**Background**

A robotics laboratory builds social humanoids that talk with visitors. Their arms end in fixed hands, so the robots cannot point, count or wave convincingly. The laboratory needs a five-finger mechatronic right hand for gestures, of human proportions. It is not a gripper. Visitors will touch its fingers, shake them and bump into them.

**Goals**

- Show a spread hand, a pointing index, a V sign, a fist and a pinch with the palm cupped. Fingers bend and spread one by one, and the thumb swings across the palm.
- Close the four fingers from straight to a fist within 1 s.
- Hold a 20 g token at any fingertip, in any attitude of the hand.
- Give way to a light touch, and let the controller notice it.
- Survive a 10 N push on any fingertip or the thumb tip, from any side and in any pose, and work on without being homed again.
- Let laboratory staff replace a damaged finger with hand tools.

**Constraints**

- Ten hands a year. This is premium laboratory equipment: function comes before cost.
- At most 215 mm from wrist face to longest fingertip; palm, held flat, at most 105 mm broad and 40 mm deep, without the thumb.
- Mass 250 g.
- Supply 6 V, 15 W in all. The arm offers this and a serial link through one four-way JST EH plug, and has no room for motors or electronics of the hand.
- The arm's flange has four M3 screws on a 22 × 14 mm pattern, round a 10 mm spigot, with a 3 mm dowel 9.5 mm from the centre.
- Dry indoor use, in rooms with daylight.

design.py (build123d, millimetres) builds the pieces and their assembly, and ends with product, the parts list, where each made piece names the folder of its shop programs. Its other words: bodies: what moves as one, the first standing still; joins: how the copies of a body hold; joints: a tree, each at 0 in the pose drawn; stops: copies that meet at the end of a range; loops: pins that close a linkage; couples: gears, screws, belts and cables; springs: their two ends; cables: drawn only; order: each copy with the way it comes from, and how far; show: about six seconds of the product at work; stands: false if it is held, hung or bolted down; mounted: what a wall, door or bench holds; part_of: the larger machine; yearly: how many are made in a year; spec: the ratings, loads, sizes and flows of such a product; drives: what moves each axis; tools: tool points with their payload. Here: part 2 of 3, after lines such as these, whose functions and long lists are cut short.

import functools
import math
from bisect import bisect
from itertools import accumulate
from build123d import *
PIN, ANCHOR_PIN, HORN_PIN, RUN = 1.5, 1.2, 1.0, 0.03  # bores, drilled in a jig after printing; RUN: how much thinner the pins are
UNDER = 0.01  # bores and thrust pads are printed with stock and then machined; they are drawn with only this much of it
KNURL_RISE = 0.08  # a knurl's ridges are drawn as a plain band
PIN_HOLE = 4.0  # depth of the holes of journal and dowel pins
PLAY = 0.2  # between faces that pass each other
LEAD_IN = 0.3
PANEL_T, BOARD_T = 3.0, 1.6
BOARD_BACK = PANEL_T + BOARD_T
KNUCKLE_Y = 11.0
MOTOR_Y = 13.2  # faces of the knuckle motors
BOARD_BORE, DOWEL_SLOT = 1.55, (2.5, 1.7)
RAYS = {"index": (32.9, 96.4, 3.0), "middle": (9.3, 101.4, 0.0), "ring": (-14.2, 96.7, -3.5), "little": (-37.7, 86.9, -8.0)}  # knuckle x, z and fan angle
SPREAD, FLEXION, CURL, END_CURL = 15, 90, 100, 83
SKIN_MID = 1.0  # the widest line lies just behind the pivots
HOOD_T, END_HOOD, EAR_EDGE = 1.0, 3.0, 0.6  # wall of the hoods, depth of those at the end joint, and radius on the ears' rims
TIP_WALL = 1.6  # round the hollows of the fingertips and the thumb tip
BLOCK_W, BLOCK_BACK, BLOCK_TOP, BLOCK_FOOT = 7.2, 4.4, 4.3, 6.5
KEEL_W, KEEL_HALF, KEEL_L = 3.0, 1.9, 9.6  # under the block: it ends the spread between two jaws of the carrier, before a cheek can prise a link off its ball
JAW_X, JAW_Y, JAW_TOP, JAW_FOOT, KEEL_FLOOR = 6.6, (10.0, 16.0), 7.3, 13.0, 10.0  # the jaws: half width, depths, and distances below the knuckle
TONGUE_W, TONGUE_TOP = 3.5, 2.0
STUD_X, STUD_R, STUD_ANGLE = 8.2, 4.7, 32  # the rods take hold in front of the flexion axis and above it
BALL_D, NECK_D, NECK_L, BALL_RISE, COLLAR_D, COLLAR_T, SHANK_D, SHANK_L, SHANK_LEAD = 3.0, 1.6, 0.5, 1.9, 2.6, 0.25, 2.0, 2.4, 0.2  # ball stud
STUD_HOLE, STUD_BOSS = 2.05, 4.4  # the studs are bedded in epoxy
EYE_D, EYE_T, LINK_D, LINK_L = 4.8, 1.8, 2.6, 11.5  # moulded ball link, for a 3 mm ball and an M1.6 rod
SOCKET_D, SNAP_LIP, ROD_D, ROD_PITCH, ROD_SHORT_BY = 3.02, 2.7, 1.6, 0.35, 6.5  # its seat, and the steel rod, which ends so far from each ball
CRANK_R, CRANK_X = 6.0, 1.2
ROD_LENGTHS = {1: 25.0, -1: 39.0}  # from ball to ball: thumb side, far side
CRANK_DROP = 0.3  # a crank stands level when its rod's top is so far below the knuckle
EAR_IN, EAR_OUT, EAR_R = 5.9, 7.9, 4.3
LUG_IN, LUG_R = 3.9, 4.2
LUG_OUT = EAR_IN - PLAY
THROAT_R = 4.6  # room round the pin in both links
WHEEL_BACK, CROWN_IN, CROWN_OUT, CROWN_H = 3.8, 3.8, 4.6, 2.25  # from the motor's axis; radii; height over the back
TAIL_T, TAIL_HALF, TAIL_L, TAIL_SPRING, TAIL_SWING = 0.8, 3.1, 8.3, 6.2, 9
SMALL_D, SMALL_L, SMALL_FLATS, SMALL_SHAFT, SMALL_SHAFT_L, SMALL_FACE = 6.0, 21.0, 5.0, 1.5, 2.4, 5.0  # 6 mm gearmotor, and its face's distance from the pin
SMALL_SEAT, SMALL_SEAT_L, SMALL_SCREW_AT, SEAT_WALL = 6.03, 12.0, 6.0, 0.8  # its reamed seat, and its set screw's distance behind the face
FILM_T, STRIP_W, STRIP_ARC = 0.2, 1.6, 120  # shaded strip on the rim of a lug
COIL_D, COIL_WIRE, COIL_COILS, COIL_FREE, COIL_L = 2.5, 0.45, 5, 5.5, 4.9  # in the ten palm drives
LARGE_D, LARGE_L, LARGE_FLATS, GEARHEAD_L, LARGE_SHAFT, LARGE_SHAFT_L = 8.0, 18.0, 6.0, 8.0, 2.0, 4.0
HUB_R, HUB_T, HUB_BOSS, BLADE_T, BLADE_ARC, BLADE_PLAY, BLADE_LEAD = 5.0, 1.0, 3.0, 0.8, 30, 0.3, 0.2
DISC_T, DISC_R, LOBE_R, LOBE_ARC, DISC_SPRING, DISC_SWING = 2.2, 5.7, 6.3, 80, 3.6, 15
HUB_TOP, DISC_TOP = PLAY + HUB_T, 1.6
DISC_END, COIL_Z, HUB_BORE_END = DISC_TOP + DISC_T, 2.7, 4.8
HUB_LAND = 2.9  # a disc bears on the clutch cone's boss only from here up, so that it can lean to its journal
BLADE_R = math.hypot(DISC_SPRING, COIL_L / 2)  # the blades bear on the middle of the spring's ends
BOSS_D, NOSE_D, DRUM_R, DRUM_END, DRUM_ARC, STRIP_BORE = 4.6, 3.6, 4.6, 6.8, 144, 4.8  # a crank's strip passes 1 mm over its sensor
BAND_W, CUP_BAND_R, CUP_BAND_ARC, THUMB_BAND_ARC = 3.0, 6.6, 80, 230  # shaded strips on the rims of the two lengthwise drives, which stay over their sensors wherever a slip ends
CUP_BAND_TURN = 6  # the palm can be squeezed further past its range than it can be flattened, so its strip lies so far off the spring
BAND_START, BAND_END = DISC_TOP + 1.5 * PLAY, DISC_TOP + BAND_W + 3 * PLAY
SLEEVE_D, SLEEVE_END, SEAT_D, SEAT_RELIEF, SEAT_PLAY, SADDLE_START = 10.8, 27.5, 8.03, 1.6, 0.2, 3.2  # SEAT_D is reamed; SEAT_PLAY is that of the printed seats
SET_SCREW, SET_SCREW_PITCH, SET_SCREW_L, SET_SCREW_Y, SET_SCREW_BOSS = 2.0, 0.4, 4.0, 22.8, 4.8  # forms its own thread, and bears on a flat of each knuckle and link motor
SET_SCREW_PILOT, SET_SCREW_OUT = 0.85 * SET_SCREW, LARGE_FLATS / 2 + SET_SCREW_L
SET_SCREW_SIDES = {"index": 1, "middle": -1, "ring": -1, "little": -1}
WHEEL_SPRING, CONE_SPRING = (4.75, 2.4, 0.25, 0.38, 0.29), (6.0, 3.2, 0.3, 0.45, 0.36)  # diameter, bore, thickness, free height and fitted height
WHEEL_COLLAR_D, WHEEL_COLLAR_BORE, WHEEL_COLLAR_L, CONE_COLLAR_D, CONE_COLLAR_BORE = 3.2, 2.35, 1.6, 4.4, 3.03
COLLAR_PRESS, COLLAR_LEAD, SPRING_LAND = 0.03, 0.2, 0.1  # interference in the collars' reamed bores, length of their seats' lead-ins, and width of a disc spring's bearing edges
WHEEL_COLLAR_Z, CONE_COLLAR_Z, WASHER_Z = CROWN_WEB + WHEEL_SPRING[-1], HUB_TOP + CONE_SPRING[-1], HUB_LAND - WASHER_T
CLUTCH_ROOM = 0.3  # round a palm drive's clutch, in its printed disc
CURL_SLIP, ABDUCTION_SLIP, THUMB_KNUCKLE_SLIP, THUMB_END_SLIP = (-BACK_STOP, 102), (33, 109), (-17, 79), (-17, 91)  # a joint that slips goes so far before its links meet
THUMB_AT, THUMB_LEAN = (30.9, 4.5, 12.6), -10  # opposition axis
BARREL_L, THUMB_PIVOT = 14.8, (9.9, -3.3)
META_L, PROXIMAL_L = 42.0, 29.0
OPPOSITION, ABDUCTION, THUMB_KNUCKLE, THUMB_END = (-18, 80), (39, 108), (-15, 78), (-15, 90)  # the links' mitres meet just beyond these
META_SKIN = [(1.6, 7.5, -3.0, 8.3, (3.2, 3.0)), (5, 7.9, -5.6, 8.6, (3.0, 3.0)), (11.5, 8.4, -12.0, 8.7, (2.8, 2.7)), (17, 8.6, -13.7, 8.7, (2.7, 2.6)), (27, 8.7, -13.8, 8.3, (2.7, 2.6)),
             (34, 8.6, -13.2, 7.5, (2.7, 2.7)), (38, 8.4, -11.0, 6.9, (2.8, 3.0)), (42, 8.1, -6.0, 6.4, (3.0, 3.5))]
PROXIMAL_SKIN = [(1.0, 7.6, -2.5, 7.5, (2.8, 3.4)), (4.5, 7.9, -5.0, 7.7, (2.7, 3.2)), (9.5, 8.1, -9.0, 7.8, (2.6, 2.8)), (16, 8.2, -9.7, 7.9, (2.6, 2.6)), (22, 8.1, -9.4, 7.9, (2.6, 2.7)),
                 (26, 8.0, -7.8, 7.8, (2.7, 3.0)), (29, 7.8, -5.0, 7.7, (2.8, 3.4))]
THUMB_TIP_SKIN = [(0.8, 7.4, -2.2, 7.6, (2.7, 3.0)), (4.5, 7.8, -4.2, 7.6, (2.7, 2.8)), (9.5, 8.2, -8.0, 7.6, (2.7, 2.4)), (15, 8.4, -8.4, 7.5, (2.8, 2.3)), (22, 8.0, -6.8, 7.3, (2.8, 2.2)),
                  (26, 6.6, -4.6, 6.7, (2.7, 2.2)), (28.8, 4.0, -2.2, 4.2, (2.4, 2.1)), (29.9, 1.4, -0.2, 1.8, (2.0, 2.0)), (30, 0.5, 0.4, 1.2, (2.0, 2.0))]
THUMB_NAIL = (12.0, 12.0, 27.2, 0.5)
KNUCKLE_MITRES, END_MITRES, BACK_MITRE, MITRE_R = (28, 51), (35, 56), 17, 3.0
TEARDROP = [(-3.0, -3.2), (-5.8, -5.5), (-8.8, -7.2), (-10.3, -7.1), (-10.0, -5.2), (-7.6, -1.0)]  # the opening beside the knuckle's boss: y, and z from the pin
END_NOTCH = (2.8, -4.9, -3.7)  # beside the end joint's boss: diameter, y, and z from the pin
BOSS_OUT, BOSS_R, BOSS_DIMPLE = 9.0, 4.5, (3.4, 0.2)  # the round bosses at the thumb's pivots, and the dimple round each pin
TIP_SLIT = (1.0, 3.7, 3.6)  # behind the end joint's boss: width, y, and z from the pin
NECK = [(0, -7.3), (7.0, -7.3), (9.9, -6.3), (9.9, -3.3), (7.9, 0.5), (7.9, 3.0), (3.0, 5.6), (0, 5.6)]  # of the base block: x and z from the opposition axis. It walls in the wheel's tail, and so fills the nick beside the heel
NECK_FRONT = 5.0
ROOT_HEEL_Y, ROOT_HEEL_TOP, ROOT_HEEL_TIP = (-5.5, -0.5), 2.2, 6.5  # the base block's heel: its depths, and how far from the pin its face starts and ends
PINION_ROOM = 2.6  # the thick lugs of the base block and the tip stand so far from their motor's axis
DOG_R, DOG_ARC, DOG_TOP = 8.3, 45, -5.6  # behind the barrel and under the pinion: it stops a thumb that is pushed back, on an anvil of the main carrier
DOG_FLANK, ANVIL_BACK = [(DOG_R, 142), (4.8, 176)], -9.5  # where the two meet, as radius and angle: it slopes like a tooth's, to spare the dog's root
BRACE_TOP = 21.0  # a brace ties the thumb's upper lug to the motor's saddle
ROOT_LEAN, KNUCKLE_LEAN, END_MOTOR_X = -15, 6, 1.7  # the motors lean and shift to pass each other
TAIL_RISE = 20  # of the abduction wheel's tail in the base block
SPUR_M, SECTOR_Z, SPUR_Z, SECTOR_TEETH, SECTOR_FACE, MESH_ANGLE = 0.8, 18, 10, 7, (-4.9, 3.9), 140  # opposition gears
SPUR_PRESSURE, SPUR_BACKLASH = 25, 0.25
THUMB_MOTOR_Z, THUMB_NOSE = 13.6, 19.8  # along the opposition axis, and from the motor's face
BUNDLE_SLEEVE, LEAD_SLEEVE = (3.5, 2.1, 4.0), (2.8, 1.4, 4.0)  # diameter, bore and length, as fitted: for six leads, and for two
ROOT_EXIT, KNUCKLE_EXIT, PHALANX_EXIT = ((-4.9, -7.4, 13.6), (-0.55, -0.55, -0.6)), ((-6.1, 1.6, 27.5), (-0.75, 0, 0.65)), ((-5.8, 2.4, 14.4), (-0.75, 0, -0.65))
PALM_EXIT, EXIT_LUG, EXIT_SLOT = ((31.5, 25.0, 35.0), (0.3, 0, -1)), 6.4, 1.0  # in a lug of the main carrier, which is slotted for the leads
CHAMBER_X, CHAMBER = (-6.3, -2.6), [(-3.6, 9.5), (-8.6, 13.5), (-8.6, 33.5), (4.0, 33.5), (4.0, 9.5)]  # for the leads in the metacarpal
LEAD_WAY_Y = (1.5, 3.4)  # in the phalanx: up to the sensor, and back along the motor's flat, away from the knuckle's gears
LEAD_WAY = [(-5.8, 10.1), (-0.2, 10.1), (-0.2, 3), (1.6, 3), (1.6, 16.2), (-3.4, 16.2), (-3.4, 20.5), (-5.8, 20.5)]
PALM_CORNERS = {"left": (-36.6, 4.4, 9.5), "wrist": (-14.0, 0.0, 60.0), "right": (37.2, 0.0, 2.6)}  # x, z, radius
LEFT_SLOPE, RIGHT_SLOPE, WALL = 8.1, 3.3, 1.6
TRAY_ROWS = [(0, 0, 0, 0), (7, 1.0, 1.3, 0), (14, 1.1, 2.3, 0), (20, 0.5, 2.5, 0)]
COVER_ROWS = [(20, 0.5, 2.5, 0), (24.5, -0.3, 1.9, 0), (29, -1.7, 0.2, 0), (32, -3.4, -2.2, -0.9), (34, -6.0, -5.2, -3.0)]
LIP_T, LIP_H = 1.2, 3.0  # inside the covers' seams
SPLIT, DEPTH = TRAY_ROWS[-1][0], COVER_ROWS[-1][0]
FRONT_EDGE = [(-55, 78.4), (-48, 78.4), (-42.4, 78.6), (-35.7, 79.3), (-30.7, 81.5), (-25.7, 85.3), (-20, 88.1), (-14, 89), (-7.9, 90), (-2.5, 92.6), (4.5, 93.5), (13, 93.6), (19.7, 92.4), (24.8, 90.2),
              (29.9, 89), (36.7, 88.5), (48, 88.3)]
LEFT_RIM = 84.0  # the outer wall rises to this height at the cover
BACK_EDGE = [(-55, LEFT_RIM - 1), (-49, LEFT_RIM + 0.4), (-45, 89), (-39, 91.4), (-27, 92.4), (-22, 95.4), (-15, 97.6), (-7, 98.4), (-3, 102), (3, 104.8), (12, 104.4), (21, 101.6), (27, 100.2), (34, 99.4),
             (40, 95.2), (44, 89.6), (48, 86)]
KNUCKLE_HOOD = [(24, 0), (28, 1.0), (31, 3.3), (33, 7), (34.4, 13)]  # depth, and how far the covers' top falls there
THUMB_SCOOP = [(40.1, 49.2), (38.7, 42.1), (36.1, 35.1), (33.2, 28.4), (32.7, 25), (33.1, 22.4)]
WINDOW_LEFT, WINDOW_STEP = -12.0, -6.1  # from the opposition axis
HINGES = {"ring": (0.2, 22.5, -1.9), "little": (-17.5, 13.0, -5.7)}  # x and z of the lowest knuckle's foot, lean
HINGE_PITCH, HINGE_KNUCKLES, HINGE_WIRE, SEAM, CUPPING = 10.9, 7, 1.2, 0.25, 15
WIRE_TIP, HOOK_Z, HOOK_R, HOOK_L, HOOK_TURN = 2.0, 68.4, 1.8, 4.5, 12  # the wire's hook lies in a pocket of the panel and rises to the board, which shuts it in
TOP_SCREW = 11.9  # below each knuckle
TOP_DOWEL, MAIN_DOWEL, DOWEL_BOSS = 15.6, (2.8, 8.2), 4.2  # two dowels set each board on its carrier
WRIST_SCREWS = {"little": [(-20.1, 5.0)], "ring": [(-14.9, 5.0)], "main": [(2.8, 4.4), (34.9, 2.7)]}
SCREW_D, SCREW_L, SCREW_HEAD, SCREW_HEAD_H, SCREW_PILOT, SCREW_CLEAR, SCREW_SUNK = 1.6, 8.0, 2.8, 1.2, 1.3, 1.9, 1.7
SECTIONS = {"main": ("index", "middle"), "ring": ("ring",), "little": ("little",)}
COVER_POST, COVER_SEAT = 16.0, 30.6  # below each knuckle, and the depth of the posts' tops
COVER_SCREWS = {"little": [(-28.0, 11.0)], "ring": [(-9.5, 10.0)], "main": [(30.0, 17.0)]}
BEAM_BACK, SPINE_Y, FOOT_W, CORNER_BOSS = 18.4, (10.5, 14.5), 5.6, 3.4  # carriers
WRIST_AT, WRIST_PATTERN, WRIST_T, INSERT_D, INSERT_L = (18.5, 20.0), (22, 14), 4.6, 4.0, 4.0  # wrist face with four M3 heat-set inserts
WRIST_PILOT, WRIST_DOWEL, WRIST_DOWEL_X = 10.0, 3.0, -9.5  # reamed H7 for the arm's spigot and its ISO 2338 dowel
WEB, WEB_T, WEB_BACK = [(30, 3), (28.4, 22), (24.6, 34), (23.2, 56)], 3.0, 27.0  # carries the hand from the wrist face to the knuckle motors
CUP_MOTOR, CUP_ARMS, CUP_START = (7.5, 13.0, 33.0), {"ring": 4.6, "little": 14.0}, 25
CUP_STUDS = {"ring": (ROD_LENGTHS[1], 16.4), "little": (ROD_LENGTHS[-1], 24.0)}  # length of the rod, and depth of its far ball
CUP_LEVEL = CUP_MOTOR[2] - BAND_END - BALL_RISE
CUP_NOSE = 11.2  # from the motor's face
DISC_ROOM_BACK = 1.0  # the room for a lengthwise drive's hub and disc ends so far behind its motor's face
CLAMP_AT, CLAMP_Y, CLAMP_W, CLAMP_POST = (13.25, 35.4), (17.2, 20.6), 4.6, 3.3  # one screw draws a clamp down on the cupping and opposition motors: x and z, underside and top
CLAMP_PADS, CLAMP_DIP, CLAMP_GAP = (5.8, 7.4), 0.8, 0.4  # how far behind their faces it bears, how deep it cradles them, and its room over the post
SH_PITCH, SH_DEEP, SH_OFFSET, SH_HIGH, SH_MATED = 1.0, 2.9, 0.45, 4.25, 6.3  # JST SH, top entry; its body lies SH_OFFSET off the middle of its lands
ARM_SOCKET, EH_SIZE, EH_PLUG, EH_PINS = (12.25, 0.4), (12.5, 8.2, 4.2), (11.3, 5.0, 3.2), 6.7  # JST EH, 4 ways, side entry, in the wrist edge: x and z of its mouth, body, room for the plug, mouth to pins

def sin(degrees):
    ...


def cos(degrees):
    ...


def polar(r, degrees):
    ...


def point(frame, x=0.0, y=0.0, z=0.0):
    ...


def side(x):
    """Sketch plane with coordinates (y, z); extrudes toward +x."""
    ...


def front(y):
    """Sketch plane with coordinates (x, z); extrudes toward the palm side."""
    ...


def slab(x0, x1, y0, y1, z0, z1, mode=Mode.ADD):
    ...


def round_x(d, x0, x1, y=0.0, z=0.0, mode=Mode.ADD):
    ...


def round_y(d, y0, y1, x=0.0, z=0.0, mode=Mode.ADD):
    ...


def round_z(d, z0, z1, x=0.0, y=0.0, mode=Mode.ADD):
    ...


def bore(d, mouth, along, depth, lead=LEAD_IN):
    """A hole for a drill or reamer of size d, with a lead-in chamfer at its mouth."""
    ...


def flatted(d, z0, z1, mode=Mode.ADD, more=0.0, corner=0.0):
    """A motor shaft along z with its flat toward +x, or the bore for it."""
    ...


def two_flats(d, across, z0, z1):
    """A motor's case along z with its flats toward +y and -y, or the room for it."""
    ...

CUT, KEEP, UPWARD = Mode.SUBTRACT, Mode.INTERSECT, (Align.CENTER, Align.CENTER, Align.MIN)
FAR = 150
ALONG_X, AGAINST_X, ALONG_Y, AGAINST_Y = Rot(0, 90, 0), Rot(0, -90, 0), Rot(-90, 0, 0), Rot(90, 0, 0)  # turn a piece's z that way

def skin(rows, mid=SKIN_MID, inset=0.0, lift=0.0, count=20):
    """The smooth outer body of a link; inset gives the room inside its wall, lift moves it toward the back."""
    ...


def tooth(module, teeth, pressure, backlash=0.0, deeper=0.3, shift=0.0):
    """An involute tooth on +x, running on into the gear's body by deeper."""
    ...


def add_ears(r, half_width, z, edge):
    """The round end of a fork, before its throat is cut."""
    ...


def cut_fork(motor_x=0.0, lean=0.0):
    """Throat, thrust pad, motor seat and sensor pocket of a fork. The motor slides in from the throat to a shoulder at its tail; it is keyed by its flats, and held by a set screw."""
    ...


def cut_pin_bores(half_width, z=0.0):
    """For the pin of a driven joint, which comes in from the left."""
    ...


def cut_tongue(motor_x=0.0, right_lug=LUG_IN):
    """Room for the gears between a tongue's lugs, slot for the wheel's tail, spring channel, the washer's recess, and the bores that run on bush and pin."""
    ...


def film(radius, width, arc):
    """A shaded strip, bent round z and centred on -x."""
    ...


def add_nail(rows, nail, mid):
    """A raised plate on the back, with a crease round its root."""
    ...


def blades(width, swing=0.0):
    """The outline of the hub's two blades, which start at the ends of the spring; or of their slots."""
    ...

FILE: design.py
def cut_disc(nose):
    """The spring's pocket, the slots whose ends stop the hub's blades, room for the clutch and the wave washer, the bore that runs on the cone's boss, and that of the journal pin."""
    round_y(COIL_D + PLAY, -COIL_L / 2, COIL_L / 2, -DISC_SPRING, COIL_Z, CUT)
    slab(-DISC_SPRING - (COIL_D + PLAY) / 2, -DISC_SPRING + (COIL_D + PLAY) / 2, -COIL_L / 2, COIL_L / 2, 0, COIL_Z, CUT)
    extrude(blades(BLADE_T + BLADE_PLAY, DISC_SWING - math.degrees(BLADE_PLAY / 2 / BLADE_R)), LARGE_SHAFT_L + PLAY, dir=(0, 0, 1), mode=CUT)
    round_z(CONE_SPRING[0] + 2 * CLUTCH_ROOM, DISC_TOP, CONE_COLLAR_Z + CLUTCH_ROOM, mode=CUT)
    round_z(CONE_COLLAR_D + 2 * CLUTCH_ROOM, DISC_TOP, HUB_LAND, mode=CUT)
    slab(-DISC_SPRING, 0, -CONE_COLLAR_D / 2 + CLUTCH_ROOM, CONE_COLLAR_D / 2 - CLUTCH_ROOM, DISC_TOP, HUB_LAND, CUT)  # it opens into the spring's pocket
    bore(HUB_BOSS, (0, 0, HUB_LAND), (0, 0, 1), HUB_BORE_END - HUB_LAND, PLAY - 0.05)
    bore(PIN, (0, 0, nose), (0, 0, -1), PIN_HOLE, PLAY)


def sector(r0, r1, middle, arc):
    """An outline between two radii, spread evenly about the direction middle."""
    with BuildLine(mode=Mode.PRIVATE) as outline:
        inner, outer = (CenterArc((0, 0), r, middle - arc / 2, arc) for r in (r0, r1))
        Line(inner @ 0, outer @ 0)
        Line(inner @ 1, outer @ 1)
    return Face(outline.wire())


def add_sector(r, arc, z0, z1, turn=0.0):
    """Part of a disc, on the spring's side."""
    extrude(Plane.XY.offset(z0) * sector(1, r, 180 + turn, arc), z1 - z0, dir=(0, 0, 1))


def make_knuckle_crank():
    """The wave washer holds its nose on the board, and with it the drum's shaded strip at one height over the sensor."""
    nose = MOTOR_Y - BOARD_BACK
    with BuildPart() as crank:
        round_z(2 * DISC_R, DISC_TOP, DISC_END)
        round_z(STUD_BOSS, DISC_END - SHANK_L, DISC_END, CRANK_R)
        for r, rim, arc in ((DISC_R, LARGE_SHAFT_L + PLAY, DRUM_ARC), (LOBE_R, DISC_END, LOBE_ARC)):  # the rim slopes to the drum, under the other rod
            with BuildSketch(Plane.XZ.rotated((0, 0, 180 - arc / 2))):
                Polygon((1, DISC_TOP), (r, DISC_TOP), (r, rim), (DRUM_R, DISC_END + 1.6), (DRUM_R, DRUM_END), (1, DRUM_END), align=None)
            revolve(axis=Axis.Z, revolution_arc=arc)
        round_z(BOSS_D, DISC_END, DRUM_END)
        round_z(NOSE_D, DRUM_END, nose)
        cut_disc(nose)
        bore(STUD_HOLE, (CRANK_R, 0, DISC_END), (0, 0, -1), SHANK_L, SHANK_LEAD)
    return crank.part


def make_crank_strip():
    with BuildPart() as strip:
        with BuildSketch():
            add(sector(STRIP_BORE / 2, DRUM_R, 180, DRUM_ARC))
        extrude(amount=FILM_T)
    return strip.part


def make_cupping_crank():
    """Lies along the board, like the thumb's pinion; their sensors read the rim."""
    with BuildPart() as crank:
        round_z(2 * DISC_R, DISC_TOP, BAND_END)
        add_sector(CUP_BAND_R, LOBE_ARC, DISC_TOP, BAND_END, CUP_BAND_TURN)
        with BuildSketch(Plane.XY.offset(DISC_TOP)):
            Polygon((1, -3.5), (CUP_ARMS["little"], -STUD_BOSS / 2), (CUP_ARMS["little"], STUD_BOSS / 2), (1, 3.5), align=None)
            with Locations((CUP_ARMS["little"], 0)):
                Circle(STUD_BOSS / 2)
        extrude(amount=BAND_END - DISC_TOP)
        round_z(NOSE_D, BAND_END, CUP_NOSE)
        cut_disc(CUP_NOSE)
        for arm in CUP_ARMS.values():
            bore(STUD_HOLE, (arm, 0, BAND_END), (0, 0, -1), BAND_END - DISC_TOP, SHANK_LEAD)
    return crank.part


def make_cupping_strip():
    return film(CUP_BAND_R, BAND_W, CUP_BAND_ARC)


def spur_teeth(teeth, z0, z1, count, middle):
    """count teeth of a spur gear, spread evenly about the direction middle."""
    with BuildSketch(Plane.XY.offset(z0)) as gear:
        with PolarLocations(0, count, middle - (count - 1) * 180 / teeth, count * 360 / teeth):
            add(tooth(SPUR_M, teeth, SPUR_PRESSURE, SPUR_BACKLASH, 0.8))
    extrude(gear.sketch, z1 - z0)


def make_thumb_pinion():
    top, foot = THUMB_MOTOR_Z - SECTOR_FACE[1] - 0.3, THUMB_MOTOR_Z - SECTOR_FACE[0] + 0.3
    with BuildPart() as pinion:
        round_z(2 * DISC_R, DISC_TOP, BAND_END)
        chamfer(pinion.edges().group_by(Axis.Z)[-1], LEAD_IN)  # the strip goes on over the teeth
        add_sector(LOBE_R, LOBE_ARC, DISC_TOP, BAND_END)
        round_z(SPUR_M * (SPUR_Z - 2.5), BAND_END, foot)
        spur_teeth(SPUR_Z, top, foot, SPUR_Z, 0)
        round_z(NOSE_D, foot, THUMB_NOSE)
        cut_disc(THUMB_NOSE)
    return pinion.part


def make_thumb_strip():
    return film(DISC_R, BAND_W, THUMB_BAND_ARC)


# ======== Thumb

THUMB = Pos(*THUMB_AT) * Rot(0, THUMB_LEAN, 0)
TO_LINK = Rot(0, 0, -90)  # from the hand's directions to those of a thumb link
ROOT_TONGUE = Pos(THUMB_PIVOT[0], 0, THUMB_PIVOT[1]) * Rot(0, TAIL_RISE - 90, 0) * TO_LINK
META_SEATS = [Rot(180 - ROOT_LEAN, 0, 0), Pos(0, 0, META_L) * Rot(KNUCKLE_LEAN, 0, 0)]  # the axes of the metacarpal's two motors
MESH_AT = polar(SPUR_M * (SECTOR_Z + SPUR_Z) / 2, MESH_ANGLE)


def make_thumb_base():
    """A barrel on the opposition axis, with a gear sector and a dog on one side and the tongue of the abduction joint on the other."""
    (x, z), end, last = THUMB_PIVOT, META_SKIN[0][0], ABDUCTION_SLIP[1]
    stop = lambda back: (x + end * sin(last) + back * cos(last), z + end * cos(last) - back * sin(last))
    with BuildPart() as base:
        round_z(2 * LUG_OUT, -BARREL_L / 2, BARREL_L / 2)
        fillet(base.edges().filter_by(GeomType.CIRCLE), 1.6)
        with BuildSketch(Plane.XY.offset(SECTOR_FACE[0])):
            add(sector(3, SPUR_M * (SECTOR_Z - 2.5) / 2, MESH_ANGLE + 20, SECTOR_TEETH * 360 / SECTOR_Z))
        extrude(amount=SECTOR_FACE[1] - SECTOR_FACE[0])
        spur_teeth(SECTOR_Z, *SECTOR_FACE, SECTOR_TEETH, MESH_ANGLE + 20)
        with BuildSketch(Plane.XY.offset(-BARREL_L / 2).rotated((0, 0, OPPOSITION[0]))):
            Polygon((0, 0), *[polar(*corner) for corner in DOG_FLANK], align=None)
            add(sector(3, DOG_R, DOG_FLANK[0][1] - DOG_ARC / 2, DOG_ARC))
        extrude(amount=DOG_TOP + BARREL_L / 2)
        with BuildSketch(front(0)) as neck:
            Polygon(*NECK, align=None)
        extrude(amount=NECK_FRONT)
        extrude(neck.sketch, UNDER - LUG_OUT)
        round_y(2 * LUG_R, -LUG_OUT, LUG_OUT, x, z)
        with Locations(ROOT_TONGUE):
            cut_tongue(right_lug=PINION_ROOM)
        with BuildSketch(front(ROOT_HEEL_Y[1])) as heel:  # the metacarpal's end lands flat on this heel, which stops the abduction
            Polygon((x - 3.2, z - ROOT_HEEL_TOP), stop(ROOT_HEEL_TOP), stop(ROOT_HEEL_TIP), (x - 3.0, z - 6.8), align=None)
            fillet(heel.vertices().sort_by(Axis.Y)[:2], 0.8)
        extrude(amount=ROOT_HEEL_Y[1] - ROOT_HEEL_Y[0])
        slab(x - THROAT_R, x - 3, -LUG_IN, ROOT_HEEL_Y[1], z - LUG_R + PLAY, z - ROOT_HEEL_TOP)  # the heel's root runs on into the neck
        bore(PIN, (0, 0, -BARREL_L / 2), (0, 0, 1), BARREL_L)
    return base.part


def cut_mitre(link, frame):
    """Cuts the palm side of a thumb link's end back to the plane of frame, and rounds the rim."""
    split(bisect_by=Plane(frame), keep=Keep.BOTTOM)
    face = link.faces().filter_by(Plane(frame))[0]
    fillet(face.edges().filter_by(GeomType.LINE, reverse=True), MITRE_R)

def add_thumb_fork(length, motor_x=0.0):
    """The far end of a thumb link, where two round bosses carry the pin."""
    add_ears(BOSS_R, BOSS_OUT, length, 1.0)
    d, depth = BOSS_DIMPLE
    round_x(d, BOSS_OUT - depth, BOSS_OUT, z=length, mode=CUT)
    back = motor_x - WHEEL_BACK
    slab(back - 2 * PLAY, back + TAIL_T + 2 * PLAY, -TAIL_L, 0, length - TAIL_HALF - 0.6, length, CUT)  # the wheel's tail dips in here at full flexion


def add_thumb_tongue():
    """The near end of a thumb link, cut back on the back, with the barrel that fits between the bosses."""
    with Locations(Rot(BACK_MITRE, 0, 0)):
        slab(-12, 12, 0, 20, -20, 0, CUT)
    round_x(2 * LUG_R, -LUG_OUT, LUG_OUT)
    for s in (1, -1):
        round_x(2 * (BOSS_R + PLAY), s * LUG_OUT, s * 12, mode=CUT)


def exit_frame(inner_end, outward):
    return Plane(inner_end, x_dir=Vector(0, 1, 0).cross(Vector(outward)), z_dir=outward).location


def cut_exit(place, sleeve):
    """The hole of a lead sleeve, with a shoulder at its inner end."""
    d, inside, length = sleeve
    with Locations(exit_frame(*place)):
        round_z(d, 0, length + 2, mode=CUT)
        round_z(inside + 2 * PLAY, -1.5, 0, mode=CUT)


def make_thumb_metacarpal():
    with BuildPart() as meta:
        add(skin(META_SKIN, mid=0))
        cut_mitre(meta, Pos(0, 0, META_L) * Rot(KNUCKLE_MITRES[0], 0, 0))
        with BuildSketch(side(2.9)):
            with BuildLine():
                rim = Spline(*[(y, META_L + z) for y, z in TEARDROP])
                Line(rim @ 1, rim @ 0)
            make_face()
        extrude(amount=BOSS_OUT, mode=CUT)
        add_ears(EAR_R, EAR_OUT, 0, EAR_EDGE)
        add_thumb_fork(META_L)
        with BuildPart(mode=CUT):  # wire chamber, which leaves a wall round both motors
            with BuildSketch(side(CHAMBER_X[0])):
                Polygon(*CHAMBER[::-1], align=None)
            extrude(amount=CHAMBER_X[1] - CHAMBER_X[0])
            slab(CHAMBER_X[0] + 0.4, CHAMBER_X[1], -3.3, -0.2, 8, 10)
            with Locations(*META_SEATS):
                round_z(SMALL_D + 2 * SEAT_WALL, 0, -SMALL_FACE - SMALL_L, mode=CUT)
        with Locations(Rot(180, 0, 0)):
            cut_fork(lean=-ROOT_LEAN)
        with Locations((0, 0, META_L)):
            cut_fork(lean=KNUCKLE_LEAN)
        with Locations(*META_SEATS):
            slab(CHAMBER_X[0] / 2, 0, -1, 1, -SMALL_FACE - SMALL_L, -SMALL_FACE - SMALL_L - 2.5, CUT)  # from each motor's tail to the chamber
        cut_pin_bores(EAR_OUT)
        cut_pin_bores(BOSS_OUT, META_L)
        cut_exit(ROOT_EXIT, BUNDLE_SLEEVE)
        cut_exit(KNUCKLE_EXIT, LEAD_SLEEVE)
        with BuildSketch(side(CHAMBER_X[1] - 1)):  # the chamber drains through the opening beside the boss
            with Locations((-7.0, 35)):
                SlotOverall(11, 4.2, rotation=80)
        extrude(amount=7.2, mode=CUT)
    return meta.part


def make_thumb_phalanx():
    with BuildPart() as phalanx:
        add(skin(PROXIMAL_SKIN, mid=0))
        cut_mitre(phalanx, Rot(180 - KNUCKLE_MITRES[1], 0, 0))
        cut_mitre(phalanx, Pos(0, 0, PROXIMAL_L) * Rot(END_MITRES[0], 0, 0))
        d, y, z = END_NOTCH
        round_x(d, 2.9, BOSS_OUT, y, PROXIMAL_L + z, CUT)
        add_thumb_tongue()
        add_thumb_fork(PROXIMAL_L, END_MOTOR_X)
        cut_tongue()
        with Locations((0, 0, PROXIMAL_L)):
            cut_fork(END_MOTOR_X)
        cut_pin_bores(BOSS_OUT, PROXIMAL_L)
        with BuildSketch(front(LEAD_WAY_Y[1])):
            Polygon(*LEAD_WAY, align=None)
        extrude(amount=LEAD_WAY_Y[1] - LEAD_WAY_Y[0], mode=CUT)
        cut_exit(PHALANX_EXIT, LEAD_SLEEVE)
    return phalanx.part


def make_thumb_tip():
    with BuildPart() as tip:
        add(skin(THUMB_TIP_SKIN, count=24))
        cut_mitre(tip, Rot(180 - END_MITRES[1], 0, 0))
        add_nail(THUMB_TIP_SKIN, THUMB_NAIL, SKIN_MID)
        add_thumb_tongue()
        cut_tongue(END_MOTOR_X, END_MOTOR_X + PINION_ROOM)
        d, y, z = TIP_SLIT
        round_x(d, LUG_OUT, BOSS_OUT, y, z, CUT)
        add(skin([(12, *THUMB_TIP_SKIN[2][1:]), *THUMB_TIP_SKIN[3:6]], inset=TIP_WALL, count=10), mode=CUT)
        round_z(2, 7, 13, END_MOTOR_X - WHEEL_BACK + TAIL_T / 2, mode=CUT)  # the hollow drains into the spring's channel
    return tip.part


# ======== Palm: its pieces are drawn where they stand in the hand

RAY_FRAMES = {name: Pos(x, 0, z) * Rot(0, fan, 0) for name, (x, z, fan) in RAYS.items()}
HINGE_FRAMES = {name: Pos(x, PANEL_T / 2, z) * Rot(0, lean, 0) for name, (x, z, lean) in HINGES.items()}
BORDERS = {"main": ("ring", None), "ring": ("little", "ring"), "little": (None, "little")}  # the hinges on a section's left and right
CUP_SEAT = Pos(*CUP_MOTOR) * Rot(180, 0, 0)
CUP_DISC = CUP_SEAT * Rot(0, 0, CUP_START - 90)
CUP_PINS = {name: CUP_DISC * Pos(arm, 0, BAND_END + BALL_RISE) for name, arm in CUP_ARMS.items()}
CUP_ENDS = {name: Pos(CUP_PINS[name].position.X - math.sqrt(rod**2 - (CUP_PINS[name].position.Y - y) ** 2), y, CUP_LEVEL) * Rot(180, 0, 0) for name, (rod, y) in CUP_STUDS.items()}
THUMB_SEAT = THUMB * Pos(*MESH_AT, THUMB_MOTOR_Z) * Rot(180, 0, 0)
THUMB_DISC = THUMB_SEAT * Rot(0, 0, 180 - MESH_ANGLE + 3 * 360 / SPUR_Z)  # a gap of the pinion faces a tooth of the sector, and its lobe turns away from the sensor
NOSES = [CUP_SEAT * Pos(0, 0, CUP_NOSE), THUMB_SEAT * Pos(0, 0, THUMB_NOSE)]  # where the lengthwise drives bear on the carrier


def on_ray(name, x, z):
    at = point(RAY_FRAMES[name], x, 0, z)
    return at.X, at.Z


def crank_axes(part):
    return [on_ray(name, s * CRANK_X, -length - CRANK_DROP) for name in SECTIONS[part] for s, length in ROD_LENGTHS.items()]


def motor_seats(part):
    """The faces of a section's knuckle motors, with x toward the set screw."""
    return [RAY_FRAMES[name] * Pos(s * CRANK_X, MOTOR_Y, -length - CRANK_DROP) * AGAINST_Y * Rot(0, 0, 90 - 90 * SET_SCREW_SIDES[name])
            for name in SECTIONS[part] for s, length in ROD_LENGTHS.items()]


def dowels(part):
    return [on_ray(SECTIONS[part][0], 0, -TOP_DOWEL), MAIN_DOWEL if part == "main" else COVER_SCREWS[part][0]]


def board_bores(part):
    """The holes of the spread pins, the cranks' journals, and the dowel that stands among them."""
    return [*[RAYS[name][:2] for name in SECTIONS[part]], *crank_axes(part), dowels(part)[0]]


def panel_screws(part):
    return [on_ray(name, 0, -TOP_SCREW) for name in SECTIONS[part]] + WRIST_SCREWS[part]


def cover_screws(part):
    return [on_ray(name, 0, -COVER_POST) for name in SECTIONS[part]] + COVER_SCREWS[part]


def palm_outline(y, left, right, wrist, inset=0.0):
    """The outline of the whole palm at depth y, running on above the knuckles."""
    (x0, z0, r0), (x1, z1, r1), (x2, z2, r2) = PALM_CORNERS.values()
    left, right, wrist, top = left - inset, right - inset, wrist - inset, 110 + inset
    corners = [(x0 - left, z0 - wrist), (x1, z1 - wrist), (x2 + right, z2 - wrist)]
    with BuildSketch(front(y), mode=Mode.PRIVATE) as outline:
        Polygon((x0 - left - (top - z0 + wrist) * math.tan(math.radians(LEFT_SLOPE)), top), *corners, (x2 + right + (top + wrist) * math.tan(math.radians(RIGHT_SLOPE)), top), align=None)
        for corner, r in zip(corners, (r0 - inset, r1, r2 + y / 10 - inset)):
            fillet(outline.vertices().sort_by_distance(corner)[0], r)
    return outline.sketch.face()


def palm_body(rows, inset=0.0):
    return Solid.make_loft([palm_outline(*row, inset).outer_wire() for row in rows])


def territory(part, gap=SEAM):
    """The strip of the palm between a section's seams."""
    edges = []
    for hinge, s in zip(BORDERS[part], (1, -1)):
        x, z, lean = HINGES[hinge] if hinge else (-s * 70, 20, 0)
        edges.append([(x + s * gap, -5), (x + s * gap, z), (x + s * gap + 100 * sin(lean), z + 100 * cos(lean))])
    with BuildSketch(mode=Mode.PRIVATE) as strip:
        Polygon(*edges[1], *edges[0][::-1], align=None)
    return strip.sketch


def above(edge, drop=0.0):
    """All that lies above a top edge."""
    points = [(x, z - drop) for x, z in edge]
    with BuildSketch(mode=Mode.PRIVATE) as sky:
        with BuildLine():
            Spline(*points)
            Polyline(points[-1], (points[-1][0], 120), (points[0][0], 120), points[0])
        make_face()
    return sky.sketch


def over_knuckles(rows):
    """All that lies above the covers' rounded top."""
    return Solid.make_loft([(front(y) * above(BACK_EDGE, drop)).face().outer_wire() for y, drop in rows])


def through(outline, y0, y1, mode=Mode.ADD):
    """Extrudes an outline in (x, z) between two depths."""
    with BuildSketch(front(y0)) as placed:
        add(outline)
    extrude(placed.sketch, y1 - y0, dir=(0, 1, 0), mode=mode)


def on_thumb(*points):
    return [(p.X, p.Z) for p in (point(THUMB, x, 0, z) for x, z in points)]


def wrist_face(more=0.0):
    with BuildSketch(mode=Mode.PRIVATE) as plate:
        with Locations(WRIST_AT):
            RectangleRounded(WRIST_PATTERN[0] + 7 + 2 * more, WRIST_PATTERN[1] + 7 + 2 * more, 3.5 + more)
    return plate.sketch


@functools.cache
def tray():
    """The three panels before they are parted: the palm face with its outer walls."""
    half, (low, high) = BARREL_L / 2 + 0.4, SECTOR_FACE
    with BuildPart() as palm:
        add(palm_body(TRAY_ROWS))
        fillet(palm.faces().sort_by(Axis.Y)[0].edges().filter_by(lambda e: e.center().Z < 100), 0.7)
        with BuildPart(mode=CUT):
            add(palm_body([(y + 0.1 * (y == SPLIT), *rest) for y, *rest in TRAY_ROWS], WALL))
            slab(-FAR, FAR, -1, PANEL_T, -5, FAR, CUT)
        with BuildPart(mode=CUT):
            through(above(FRONT_EDGE), -1, SPLIT + 1)
            with BuildSketch(side(-40)):
                Polygon((PANEL_T + 0.2, 70), (SPLIT + 2, 70), (SPLIT + 2, LEFT_RIM), (SPLIT, LEFT_RIM), (PANEL_T + 0.2, FRONT_EDGE[0][1]), align=None)
            extrude(amount=-20, mode=CUT)
        with BuildSketch(mode=Mode.PRIVATE) as window:
            with BuildLine():
                Spline(*THUMB_SCOOP)
                Polyline(THUMB_SCOOP[-1], *on_thumb((2, half), (WINDOW_STEP + 1, half), (WINDOW_STEP, half - 1), (WINDOW_STEP, high + 0.6), (WINDOW_LEFT, high + 0.6), (WINDOW_LEFT, low - 0.6),
                                                    (WINDOW_STEP - 0.4, low - 0.6), (WINDOW_STEP + 1.6, -half), (20, -half)), (52, THUMB_SCOOP[0][1]), THUMB_SCOOP[0])
            make_face()
        with BuildPart(mode=CUT):
            through(window.sketch, -1, SPLIT + 1)
            slab(36, 52, PANEL_T, SPLIT + 1, 25, THUMB_SCOOP[0][1])
            with BuildSketch(side(30)):  # the side wall closes again behind the thumb's sweep
                Polygon((PANEL_T, 50), (SPLIT - 1.2, 42), (SPLIT - 1.2, 0), (SPLIT + 2, 0), (SPLIT + 2, 50), align=None)
            extrude(amount=30, mode=CUT)
        extrude(wrist_face(PLAY), WALL + 1, both=True, mode=CUT)
    return palm.part


@functools.cache
def back_body():
    """The outer shape of the three covers together."""
    with BuildPart() as back:
        add(palm_body(COVER_ROWS))
        fillet(back.faces().sort_by(Axis.Y)[-1].edges().filter_by(lambda e: e.center().Z < 100), 2.0)
        add(over_knuckles(KNUCKLE_HOOD), mode=CUT)
        through(above(BACK_EDGE), SPLIT - 1, KNUCKLE_HOOD[0][0], CUT)
        extrude(wrist_face(PLAY), WRIST_T + PLAY, both=True, mode=CUT)
    return back.part


@functools.cache
def back_room():
    rows = [(SPLIT - 0.1, *COVER_ROWS[0][1:]), *COVER_ROWS[1:3], (DEPTH - WALL, *(swell - 0.8 for swell in COVER_ROWS[3][1:]))]
    with BuildPart() as room:
        add(palm_body(rows, WALL))
        add(over_knuckles([(y - WALL * k / 4, drop + WALL * (1 - k / 8)) for k, (y, drop) in enumerate(KNUCKLE_HOOD)]), mode=CUT)
    return room.part


def cut_screw_seat(x, y, z, toward):
    """Counterbore and clearance hole for a screw that enters at depth y."""
    round_y(SCREW_HEAD + PLAY, y - toward, y + toward * SCREW_SUNK, x, z, CUT)
    round_y(SCREW_CLEAR, y, y + toward * (SCREW_SUNK + SCREW_L + 1), x, z, CUT)


def cut_arm_socket(up_to):
    (x, z), (wide, long, _) = ARM_SOCKET, EH_SIZE
    slab(x - wide / 2 - 0.3, x + wide / 2 + 0.3, BOARD_BACK - PLAY, up_to, -1, z + long + 0.3, CUT)


def panel(part):
    with BuildPart() as piece:
        add(tray())
        through(territory(part), -1, DEPTH, KEEP)
        for hinge, s in zip(BORDERS[part], (1, -1)):
            if hinge is None:
                continue
            with Locations(HINGE_FRAMES[hinge]):
                for k in range(HINGE_KNUCKLES):  # the section on the thumb side has the lowest knuckle
                    z0, z1 = k * HINGE_PITCH, (k + 1) * HINGE_PITCH
                    if (k % 2 == 0) == (s == 1):
                        round_z(PANEL_T, z0 + PLAY / 2, z1 - PLAY / 2)
                        slab(0, s, -PANEL_T / 2, PANEL_T / 2, z0 + PLAY / 2, z1 - PLAY / 2)
                    else:
                        slab(-s, s * (PANEL_T / 2 + PLAY), -2, 2, z0 - PLAY / 2, z1 + PLAY / 2, CUT)
                round_z(HINGE_WIRE + PLAY, WIRE_TIP - PLAY, 80, mode=CUT)
                for k in range(s == -1, HINGE_KNUCKLES - 1, 2):
                    bore(HINGE_WIRE + PLAY, (0, 0, (k + 1) * HINGE_PITCH - PLAY / 2), (0, 0, -1), 1, PLAY)
                if s == 1:  # the hook slides down a slot in the back, and is turned into its pocket
                    half = (HINGE_WIRE + PLAY) / 2
                    slab(-half, half, 0, PANEL_T, HOOK_Z - HOOK_R + 0.3, 80, CUT)
                    with Locations(Rot(0, 0, HOOK_TURN)):
                        slab(0, HOOK_L + PLAY, -half, PANEL_T, HOOK_Z - HOOK_R + 0.3, HOOK_Z + half, CUT)
        through(above(FRONT_EDGE), -1, PANEL_T + 0.1, CUT)
        for x, z in panel_screws(part):
            cut_screw_seat(x, 0, z, 1)
        for name, s in (("index", 1), ("little", -1)):
            with Locations(RAY_FRAMES[name]):  # the wall is eased beside an outer rod
                slab(0, s * (STUD_X + 1.75), BOARD_BACK + 0.6, KNUCKLE_Y + 1, -ROD_LENGTHS[s] - CRANK_R, 0, CUT)
        if part == "main":
            x, z = ARM_SOCKET
            cut_arm_socket(SPLIT)
            slab(x - 5, x + 5, 1, PANEL_T, z + EH_PINS - 1.2, z + EH_PINS + 1.2, CUT)  # room for its pins
            round_y(CORNER_BOSS + 0.3, PANEL_T, SPLIT, *WRIST_SCREWS[part][1], CUT)
            with Locations(THUMB):
                round_z(PIN + 2 * PLAY, -20, 0, mode=CUT)
    return piece.part


def make_main_panel():
    return panel("main")


def make_ring_panel():
    return panel("ring")


def make_little_panel():
    return panel("little")


def make_hinge_wire():
    """Pointed at its foot; it is drawn out again by its hook."""
    with BuildPart() as wire:
        with BuildLine(Plane.XZ):
            FilletPolyline((0, WIRE_TIP), (0, HOOK_Z), (HOOK_L, HOOK_Z), radius=HOOK_R)
        with BuildSketch(Plane.XY.offset(WIRE_TIP)):
            Circle(HINGE_WIRE / 2)
        sweep()
        chamfer(wire.edges().group_by(Axis.Z)[0], LEAD_IN)
    return wire.part


def cover(part):
    """The back of one section"""
    inner = DEPTH - WALL + 0.3
    with BuildPart() as piece:
        add(back_body())
        with BuildPart(mode=CUT):
            add(back_room())
            with BuildPart(mode=CUT):  # a lip stiffens each seam
                slab(-FAR, FAR, DEPTH - WALL - LIP_H, DEPTH, -5, FAR)
                through(territory(part, SEAM + LIP_T), 0, DEPTH, CUT)
        through(territory(part), 0, DEPTH + 1, KEEP)
        for x, z in cover_screws(part):
            round_y(FOOT_W, COVER_SEAT, inner, x, z)
            cut_screw_seat(x, DEPTH, z, -1)
    return piece.part


def make_main_cover():
    return cover("main")


def make_ring_cover():
    return cover("ring")


def make_little_cover():
    return cover("little")


def board(part):
    """A structural board, lying on z = 0; its y is the hand's -z. Each tongue carries a knuckle, and the cranks' journal pins run in its holes."""
    with BuildSketch() as outline:
        add(Plane.XZ.to_local_coords(palm_outline(0, 0, 0, 0, WALL + 0.3)))
        add(territory(part, 0.4), mode=KEEP)
        add(above(FRONT_EDGE, PLAY), mode=CUT)
        for name in SECTIONS[part]:
            with Locations(Location((*RAYS[name][:2], 0), -RAYS[name][2]) * Pos(0, TONGUE_TOP - 6)):
                RectangleRounded(TONGUE_W, 12, 1)
        if part == "main":
            Polygon(*on_thumb((-8.7, -5.9), (-6.4, -5.9), (-6.4, -14), (20, -14), (20, 36), (14.2, 34.5), (11.6, 28), (7.8, 21.5), (3.8, 15.4), (2.6, 11.4), (-6.4, 11.4), (-6.4, 4.6), (-8.7, 4.6)), align=None, mode=CUT)
        with Locations(*board_bores(part)):
            Circle(BOARD_BORE / 2, mode=CUT)
        near, far = map(Vector, dowels(part))
        with Locations(far):
            SlotOverall(*DOWEL_SLOT, rotation=Vector(1, 0).get_signed_angle(near - far, Vector(0, 0, 1)), mode=CUT)
        with Locations(*panel_screws(part)[:3]):
            Circle(SCREW_CLEAR / 2, mode=CUT)
    with BuildPart() as piece:
        with BuildSketch():
            add(mirror(outline.sketch, Plane.XZ, mode=Mode.PRIVATE))
        extrude(amount=BOARD_T, dir=(0, 0, 1))
    return piece.part


def make_main_board():
    return board("main")


def make_ring_board():
    return board("ring")


def make_little_board():
    return board("little")


def add_rib(a, b, width, y0, y1):
    """A straight rib between two places (x, z)."""
    with BuildSketch(front(y0)) as rib:
        with BuildLine():
            line = Line(a, b)
        SlotArc(line, width)
    extrude(rib.sketch, y1 - y0, dir=(0, 1, 0))


@functools.cache
def motor_seat(open_back):
    """The room of an 8 mm gear motor: it is keyed by the flats of its can, and the back of its gearhead stands on their ends. A saddle is open toward the back; a sleeve is reamed."""
    d, across = LARGE_D + SEAT_PLAY, LARGE_FLATS + SEAT_PLAY
    with BuildPart() as seat:
        add(two_flats(d, across, -GEARHEAD_L, -LARGE_L - 5), rotation=(0, 0, 90))
        round_z(d, -GEARHEAD_L, 0 if open_back else SEAT_RELIEF - GEARHEAD_L)
        if open_back:
            slab(-d / 2, d / 2, 0, -2 * d, 0, -GEARHEAD_L)
            slab(-across / 2, across / 2, 0, -2 * d, -GEARHEAD_L, -LARGE_L - 5)
    return seat.part


def add_main_frame():
    """Wrist plate, the thumb's two lugs and the anvil for its dog, the lug for its leads, and the bearings of the two lengthwise drives with the saddles in which their motors are clamped."""
    half = BARREL_L / 2 + PLAY
    cup_x, cup_y, cup_z = CUP_MOTOR
    extrude(wrist_face(), WRIST_T)
    slab(0.9, 27, BOARD_BACK, 12, WALL + PLAY, WRIST_T)
    bearing = cup_z - CUP_NOSE
    add_rib((2.2, 4), (2.2, bearing - 1.4), 2.4, BOARD_BACK + 2.4, SPINE_Y[1])
    slab(1.0, 14, 9.5, 16, bearing - 3.4, bearing)
    add_rib((11.4, bearing - 1.4), (14.9, cup_z - 4), 2.6, 7.2, SPINE_Y[1])  # ties the cupping crank's bearing to the saddles, between the two discs
    slab(cup_x - SLEEVE_D / 2 - 1.1, 14.4, 7.2, cup_y + 2, cup_z + SADDLE_START, cup_z + 13)
    slab(13.4, 17, 7.2, cup_y + 1.5, cup_z - 5.5, cup_z + SADDLE_START)
    add_rib((2.2, cup_z + 5), (2.2, 53), 2.4, MOTOR_Y, BEAM_BACK)
    add_rib((2.2, 53), (6.5, 58.5), 2.4, MOTOR_Y, BEAM_BACK)
    for a, b in zip(WEB, WEB[1:]):
        add_rib(a, b, WEB_T, MOTOR_Y, WEB_BACK)
    add_rib((12, 58.5), (26.5, 55), 3.6, MOTOR_Y, BEAM_BACK)
    add_rib((11, 91), (30.5, 86.2), 2.2, MOTOR_Y + 1.6, BEAM_BACK)
    with Locations(THUMB):
        depth = PANEL_T - THUMB_AT[1]
        slab(-5.9, 3.6, depth, 9, -half - 2.3, -half)
        slab(MESH_AT[0] - 3, 1.2, 5.2, 13.5, -half - 1.9, -half)
        slab(-2.4, 2.0, depth, 13.5, half, half + 3)
        slab(-2.2, 1.2, 8.6, 13.5, -half - 1, THUMB_MOTOR_Z + 9)
        slab(MESH_AT[0] - SLEEVE_D / 2, -1.6, 2.4, MESH_AT[1] + 3, THUMB_MOTOR_Z + SADDLE_START, THUMB_MOTOR_Z + 13)
        slab(-2.4, 2.0, 2.4, 8.6, half, BRACE_TOP)
        round_z(2 * (DOG_R + PLAY), -half, DOG_TOP, mode=CUT)  # room for the dog
    (tip, root), edge = (polar(*corner) for corner in DOG_FLANK), BOARD_BACK - THUMB_AT[1]
    with BuildSketch(Plane(THUMB).offset(-half - 1)) as anvil:
        Polygon(root, tip, (ANVIL_BACK, tip[1] - 1), (ANVIL_BACK, edge), (root[0], edge), align=None)
        Circle(LUG_OUT + PLAY, mode=CUT)
    extrude(anvil.sketch, DOG_TOP + half + 1)
    slab(31.5, 35, PANEL_T, 11, WALL + PLAY, 4)
    round_y(CORNER_BOSS, PANEL_T, 11, *WRIST_SCREWS["main"][1])
    for seat in (CUP_SEAT, THUMB_SEAT):
        with Locations(seat):
            slab(-LOBE_R - 0.3, LOBE_R + 0.3, LOBE_R + 0.3, -FAR, -DISC_ROOM_BACK, BAND_END + 0.3, CUT)
    (x, z), post_top = CLAMP_AT, CLAMP_Y[0] - CLAMP_GAP
    add_rib((x, z - 0.6), (x - 0.3, z + 2.4), CLAMP_POST, 7.2, post_top)
    for seat in (CUP_SEAT, THUMB_SEAT):
        with Locations(seat):
            add(motor_seat(True), mode=CUT)
    round_y(SCREW_PILOT - UNDER, CLAMP_Y[1] - SCREW_L - 1, post_top, x, z, CUT)
    length = BUNDLE_SLEEVE[2]
    (x, y, z), _ = PALM_EXIT
    slab(WEB[2][0] + 1, x, y - 1.6, y + 1.6, z - length + 0.6, z)
    with Locations(exit_frame(*PALM_EXIT)):
        round_z(EXIT_LUG, -1, length)
        slab(-EXIT_SLOT / 2, EXIT_SLOT / 2, 0, EXIT_LUG, -1, length, CUT)
    cut_exit(PALM_EXIT, BUNDLE_SLEEVE)
    for nose in NOSES:
        with Locations(nose):
            round_z(NOSE_D + 1, 0, 2)
            round_z(PIN - UNDER, 0, 6, mode=CUT)
    with Locations(THUMB):
        round_z(PIN - UNDER, -20, half + 3, mode=CUT)
    cut_arm_socket(BOARD_BACK + EH_SIZE[2] + 0.3)
    bore(WRIST_PILOT, (*WRIST_AT, 0), (0, 0, 1), WRIST_T, 0.5)
    bore(WRIST_DOWEL, (WRIST_AT[0] + WRIST_DOWEL_X, WRIST_AT[1], 0), (0, 0, 1), WRIST_T)
    with Locations(WRIST_AT):
        with GridLocations(*WRIST_PATTERN, 2, 2):
            round_z(INSERT_D, 0, INSERT_L, mode=CUT)
            round_z(3.2, 0, WRIST_T + 0.5, mode=CUT)

@functools.cache
def spread_jaws():
    """The knuckle block's keel lands flat on one of them at each end of the spread."""
    stop = lambda below: ((KEEL_W / 2 + below * sin(SPREAD)) / cos(SPREAD), -below)
    half = [stop(KEEL_FLOOR), stop(JAW_TOP), (JAW_X, -JAW_TOP), (JAW_X, -JAW_FOOT)]
    with BuildPart() as jaws:
        with BuildSketch(front(JAW_Y[0])):
            Polygon(*half, *[(-x, z) for x, z in half[::-1]], align=None)
        extrude(amount=JAW_Y[1] - JAW_Y[0], dir=(0, 1, 0))
    return jaws.part


def carrier(part):
    """Holds a section's motors and the rear pins of its knuckles, and is dowelled to the board and screwed to the panel through it"""
    with BuildPart() as piece:
        for name in SECTIONS[part]:
            with Locations(RAY_FRAMES[name]):
                post = KNUCKLE_Y + BLOCK_BACK + PLAY
                slab(-FOOT_W / 2, FOOT_W / 2, BOARD_BACK, BEAM_BACK, -TOP_SCREW - 3, -KEEL_FLOOR)
                add(spread_jaws())
                slab(-2.2, 2.2, post, BEAM_BACK, -9, 0)
                round_y(4.4, post, BEAM_BACK)
                slab(-3.6, 3.6, MOTOR_Y, BEAM_BACK, -ROD_LENGTHS[-1], -8.6)
                bore(PIN, (0, BEAM_BACK, 0), (0, -1, 0), 4)
        with Locations(*motor_seats(part)):
            round_z(SLEEVE_D, 0, MOTOR_Y - SLEEVE_END)
            round_x(SET_SCREW_BOSS, 0, SET_SCREW_OUT - 2 * PLAY, z=MOTOR_Y - SET_SCREW_Y)
        for x, z in dowels(part):
            round_y(DOWEL_BOSS, BOARD_BACK, SPINE_Y[1], x, z)
        for x, z in cover_screws(part):
            round_y(4.6, MOTOR_Y + 0.4, COVER_SEAT, x, z)
        for x, z in WRIST_SCREWS[part][:1]:
            round_y(4.2, BOARD_BACK, SPINE_Y[1], x, z)
        if part == "main":
            add_main_frame()
        else:
            last, low, (x, y, _) = crank_axes(part)[-1], COVER_SCREWS[part][0], CUP_ENDS[part].position
            bend = (last[0] + 2.8, last[1] - 10)
            add_rib((last[0], last[1] - 4.5), bend, 3.6, MOTOR_Y, BEAM_BACK)
            add_rib(bend, low, 3.6, *SPINE_Y)
            add_rib(low, WRIST_SCREWS[part][0], 3.6, *SPINE_Y)
            top = CUP_LEVEL + BALL_RISE
            slab(min(x, bend[0]) - STUD_BOSS / 2, max(x, bend[0]) + STUD_BOSS / 2, SPINE_Y[0], y + STUD_BOSS / 2, top, top + 3.4)
            bore(STUD_HOLE, (x, y, top), (0, 0, 1), 3.4, SHANK_LEAD)
        with Locations(*motor_seats(part)):
            add(motor_seat(False), mode=CUT)
            bore(SEAT_D, (0, 0, 0), (0, 0, -1), GEARHEAD_L)
            round_x(SET_SCREW_PILOT - UNDER, 0, LARGE_D, z=MOTOR_Y - SET_SCREW_Y, mode=CUT)
        for x, z in dowels(part):
            bore(PIN, (x, BOARD_BACK, z), (0, 1, 0), PIN_HOLE, PLAY)
        for x, z in panel_screws(part):
            round_y(SCREW_PILOT - UNDER, PANEL_T, SCREW_SUNK + SCREW_L + 1, x, z, CUT)
        for x, z in cover_screws(part):
            round_y(SCREW_PILOT - UNDER, DEPTH - SCREW_SUNK - SCREW_L - 1, COVER_SEAT, x, z, CUT)
    return piece.part


def make_main_carrier():
    return carrier("main")


def make_ring_carrier():
    return carrier("ring")


def make_little_carrier():
    return carrier("little")


def make_motor_clamp():
    """A rocker with a cradle at each end, so that its one screw presses both lengthwise motors into their saddles"""
    seats, (under, top) = (CUP_SEAT, THUMB_SEAT), CLAMP_Y
    pads = [point(seat, z=-behind) for seat, behind in zip(seats, CLAMP_PADS)]
    with BuildPart() as clamp:
        for pad in pads:
            add_rib(CLAMP_AT, (pad.X, pad.Z), CLAMP_W, under, top)
            round_y(CLAMP_W, pad.Y + LARGE_D / 2 - CLAMP_DIP, top, pad.X, pad.Z)
        with Locations(*seats):
            round_z(LARGE_D, 0, -LARGE_L, mode=CUT)
        round_y(SCREW_CLEAR, under, top, *CLAMP_AT, CUT)
    return clamp.part


# ======== Bought pieces

def gearmotor_case(d, length, shaft, flats, round_for=0.0):
    """Its flats run from the tail to round_for behind the face."""
    with BuildPart() as case:
        round_z(d, -length, 0)
        chamfer(case.edges().filter_by(GeomType.CIRCLE), 0.2)
        for s in (1, -1):
            slab(s * flats / 2, s * d, -d, d, -length, -round_for, CUT)
        round_z(shaft + 0.04, -3, 0, mode=CUT)
    return case.part


def gearmotor_shaft(d, length):
    with BuildPart() as shaft:
        round_z(d, -3, 0)
        flatted(d, 0, length)
    return shaft.part


def knurled_pin(d, length, knurl):
    """The knurl is at its upper end, and the lower one is tapered to find its hole."""
    with BuildPart() as pin:
        round_z(d - RUN, 0, length)
        chamfer(pin.edges().group_by(Axis.Z)[0], d / 5)
        round_z(d + KNURL_RISE, length - knurl, length)
    return pin.part


def disc_spring(d, inside, thick, free, fitted):
    """As it is squeezed: its rim stands on z = 0, and its inner edge bears on the collar."""
    with BuildPart() as spring:
        with BuildSketch(Plane.XZ):
            Polygon((d / 2 - SPRING_LAND, 0), (d / 2, 0), (d / 2, thick), (inside / 2 + SPRING_LAND, fitted), (inside / 2, fitted), (inside / 2, fitted - thick), align=None)
        revolve(axis=Axis.Z)
    return spring.part


def ball_stud():
    """The ball's centre is the origin; the shank points to -z, and the collar seats on its boss. The shank's thread only keys the epoxy, and is left off."""
    collar, end = COLLAR_T - BALL_RISE, -BALL_RISE - SHANK_L
    with BuildPart() as stud:
        Sphere(BALL_D / 2)
        round_z(BALL_D, collar, collar + NECK_L, mode=CUT)
        with BuildSketch(Plane.XZ):
            Polygon((0, 0), (NECK_D / 2, 0), (NECK_D / 2, collar), (COLLAR_D / 2, collar), (COLLAR_D / 2, -BALL_RISE), (SHANK_D / 2, -BALL_RISE), (SHANK_D / 2, end + SHANK_LEAD),
                    (SHANK_D / 2 - SHANK_LEAD / 2, end), (0, end), align=None)
        revolve(axis=Axis.Z)
    return stud.part


def ball_link():
    """The ball's centre is the origin; the eye is open along x, and the shank points to +z."""
    with BuildPart() as link:
        round_z(LINK_D, 0, LINK_L)
        with BuildSketch(front(0)):  # the shank thins to the eye
            half = [(EYE_T / 2, 0), (EYE_T / 2, EYE_D / 2), (LINK_D / 2 + 0.1, EYE_D + 1), (LINK_D / 2 + 0.1, LINK_L)]
            Polygon(*half, *[(-x, z) for x, z in half[::-1]], align=None)
        extrude(amount=LINK_D, both=True, mode=KEEP)
        round_x(EYE_D, -EYE_T / 2, EYE_T / 2)
        for s in (1, -1):
            bore(SNAP_LIP, (s * EYE_T / 2, 0, 0), (-s, 0, 0), EYE_T / 2, 0.15)
        Sphere(SOCKET_D / 2, rotation=(0, 90, 0), mode=CUT)
        round_z(ROD_D, ROD_SHORT_BY - 1, LINK_L, mode=CUT)
    return link.part


def threaded_rod(length):
    with BuildPart() as rod:
        round_z(ROD_D, -length, 0)
        chamfer(rod.edges().group_by(Axis.Z)[0], 0.2)
    return rod.part


def set_screw():
    with BuildPart() as screw:
        round_z(SET_SCREW, -SET_SCREW_L, 0)
        chamfer(screw.edges().group_by(Axis.Z)[0], 0.25)
        with BuildSketch():
            RegularPolygon(0.45, 6, major_radius=False)
        extrude(amount=-1.5, mode=CUT)
    return screw.part


def board_socket(pins):
    """A top-entry socket with the lead's plug in it; the contacts are left off."""
    wide = (pins + 2) * SH_PITCH
    with BuildPart() as socket:
        with Locations((0, SH_OFFSET, 0)):
            slab(-wide / 2, wide / 2, -SH_DEEP / 2, SH_DEEP / 2, 0, SH_HIGH)
            slab(0.5 - wide / 2, wide / 2 - 0.5, -1.0, 1.0, SH_HIGH, SH_MATED)
    return socket.part


def arm_socket():
    """Its mouth lies on y = 0; the contacts are left off."""
    (wide, long, high), (plug_wide, plug_long, plug_high) = EH_SIZE, EH_PLUG
    with BuildPart() as socket:
        slab(-wide / 2, wide / 2, 0, -long, 0, high)
        slab(-plug_wide / 2, plug_wide / 2, 0, -plug_long, (high - plug_high) / 2, (high + plug_high) / 2, CUT)
    return socket.part


def forming_screw():
    with BuildPart() as screw:
        round_z(SCREW_HEAD, 0, SCREW_HEAD_H)
        fillet(screw.edges().group_by(Axis.Z)[-1], 0.4)
        round_z(SCREW_D, -SCREW_L, 0)
        with BuildSketch(Plane.XY.offset(SCREW_HEAD_H)):
            RegularPolygon(0.75, 6)
        extrude(amount=-0.8, mode=CUT)
    return screw.part


def wrist_insert():
    with BuildPart() as insert:
        round_z(INSERT_D, -INSERT_L, 0)
        round_z(3, -INSERT_L, 0, mode=CUT)
    return insert.part
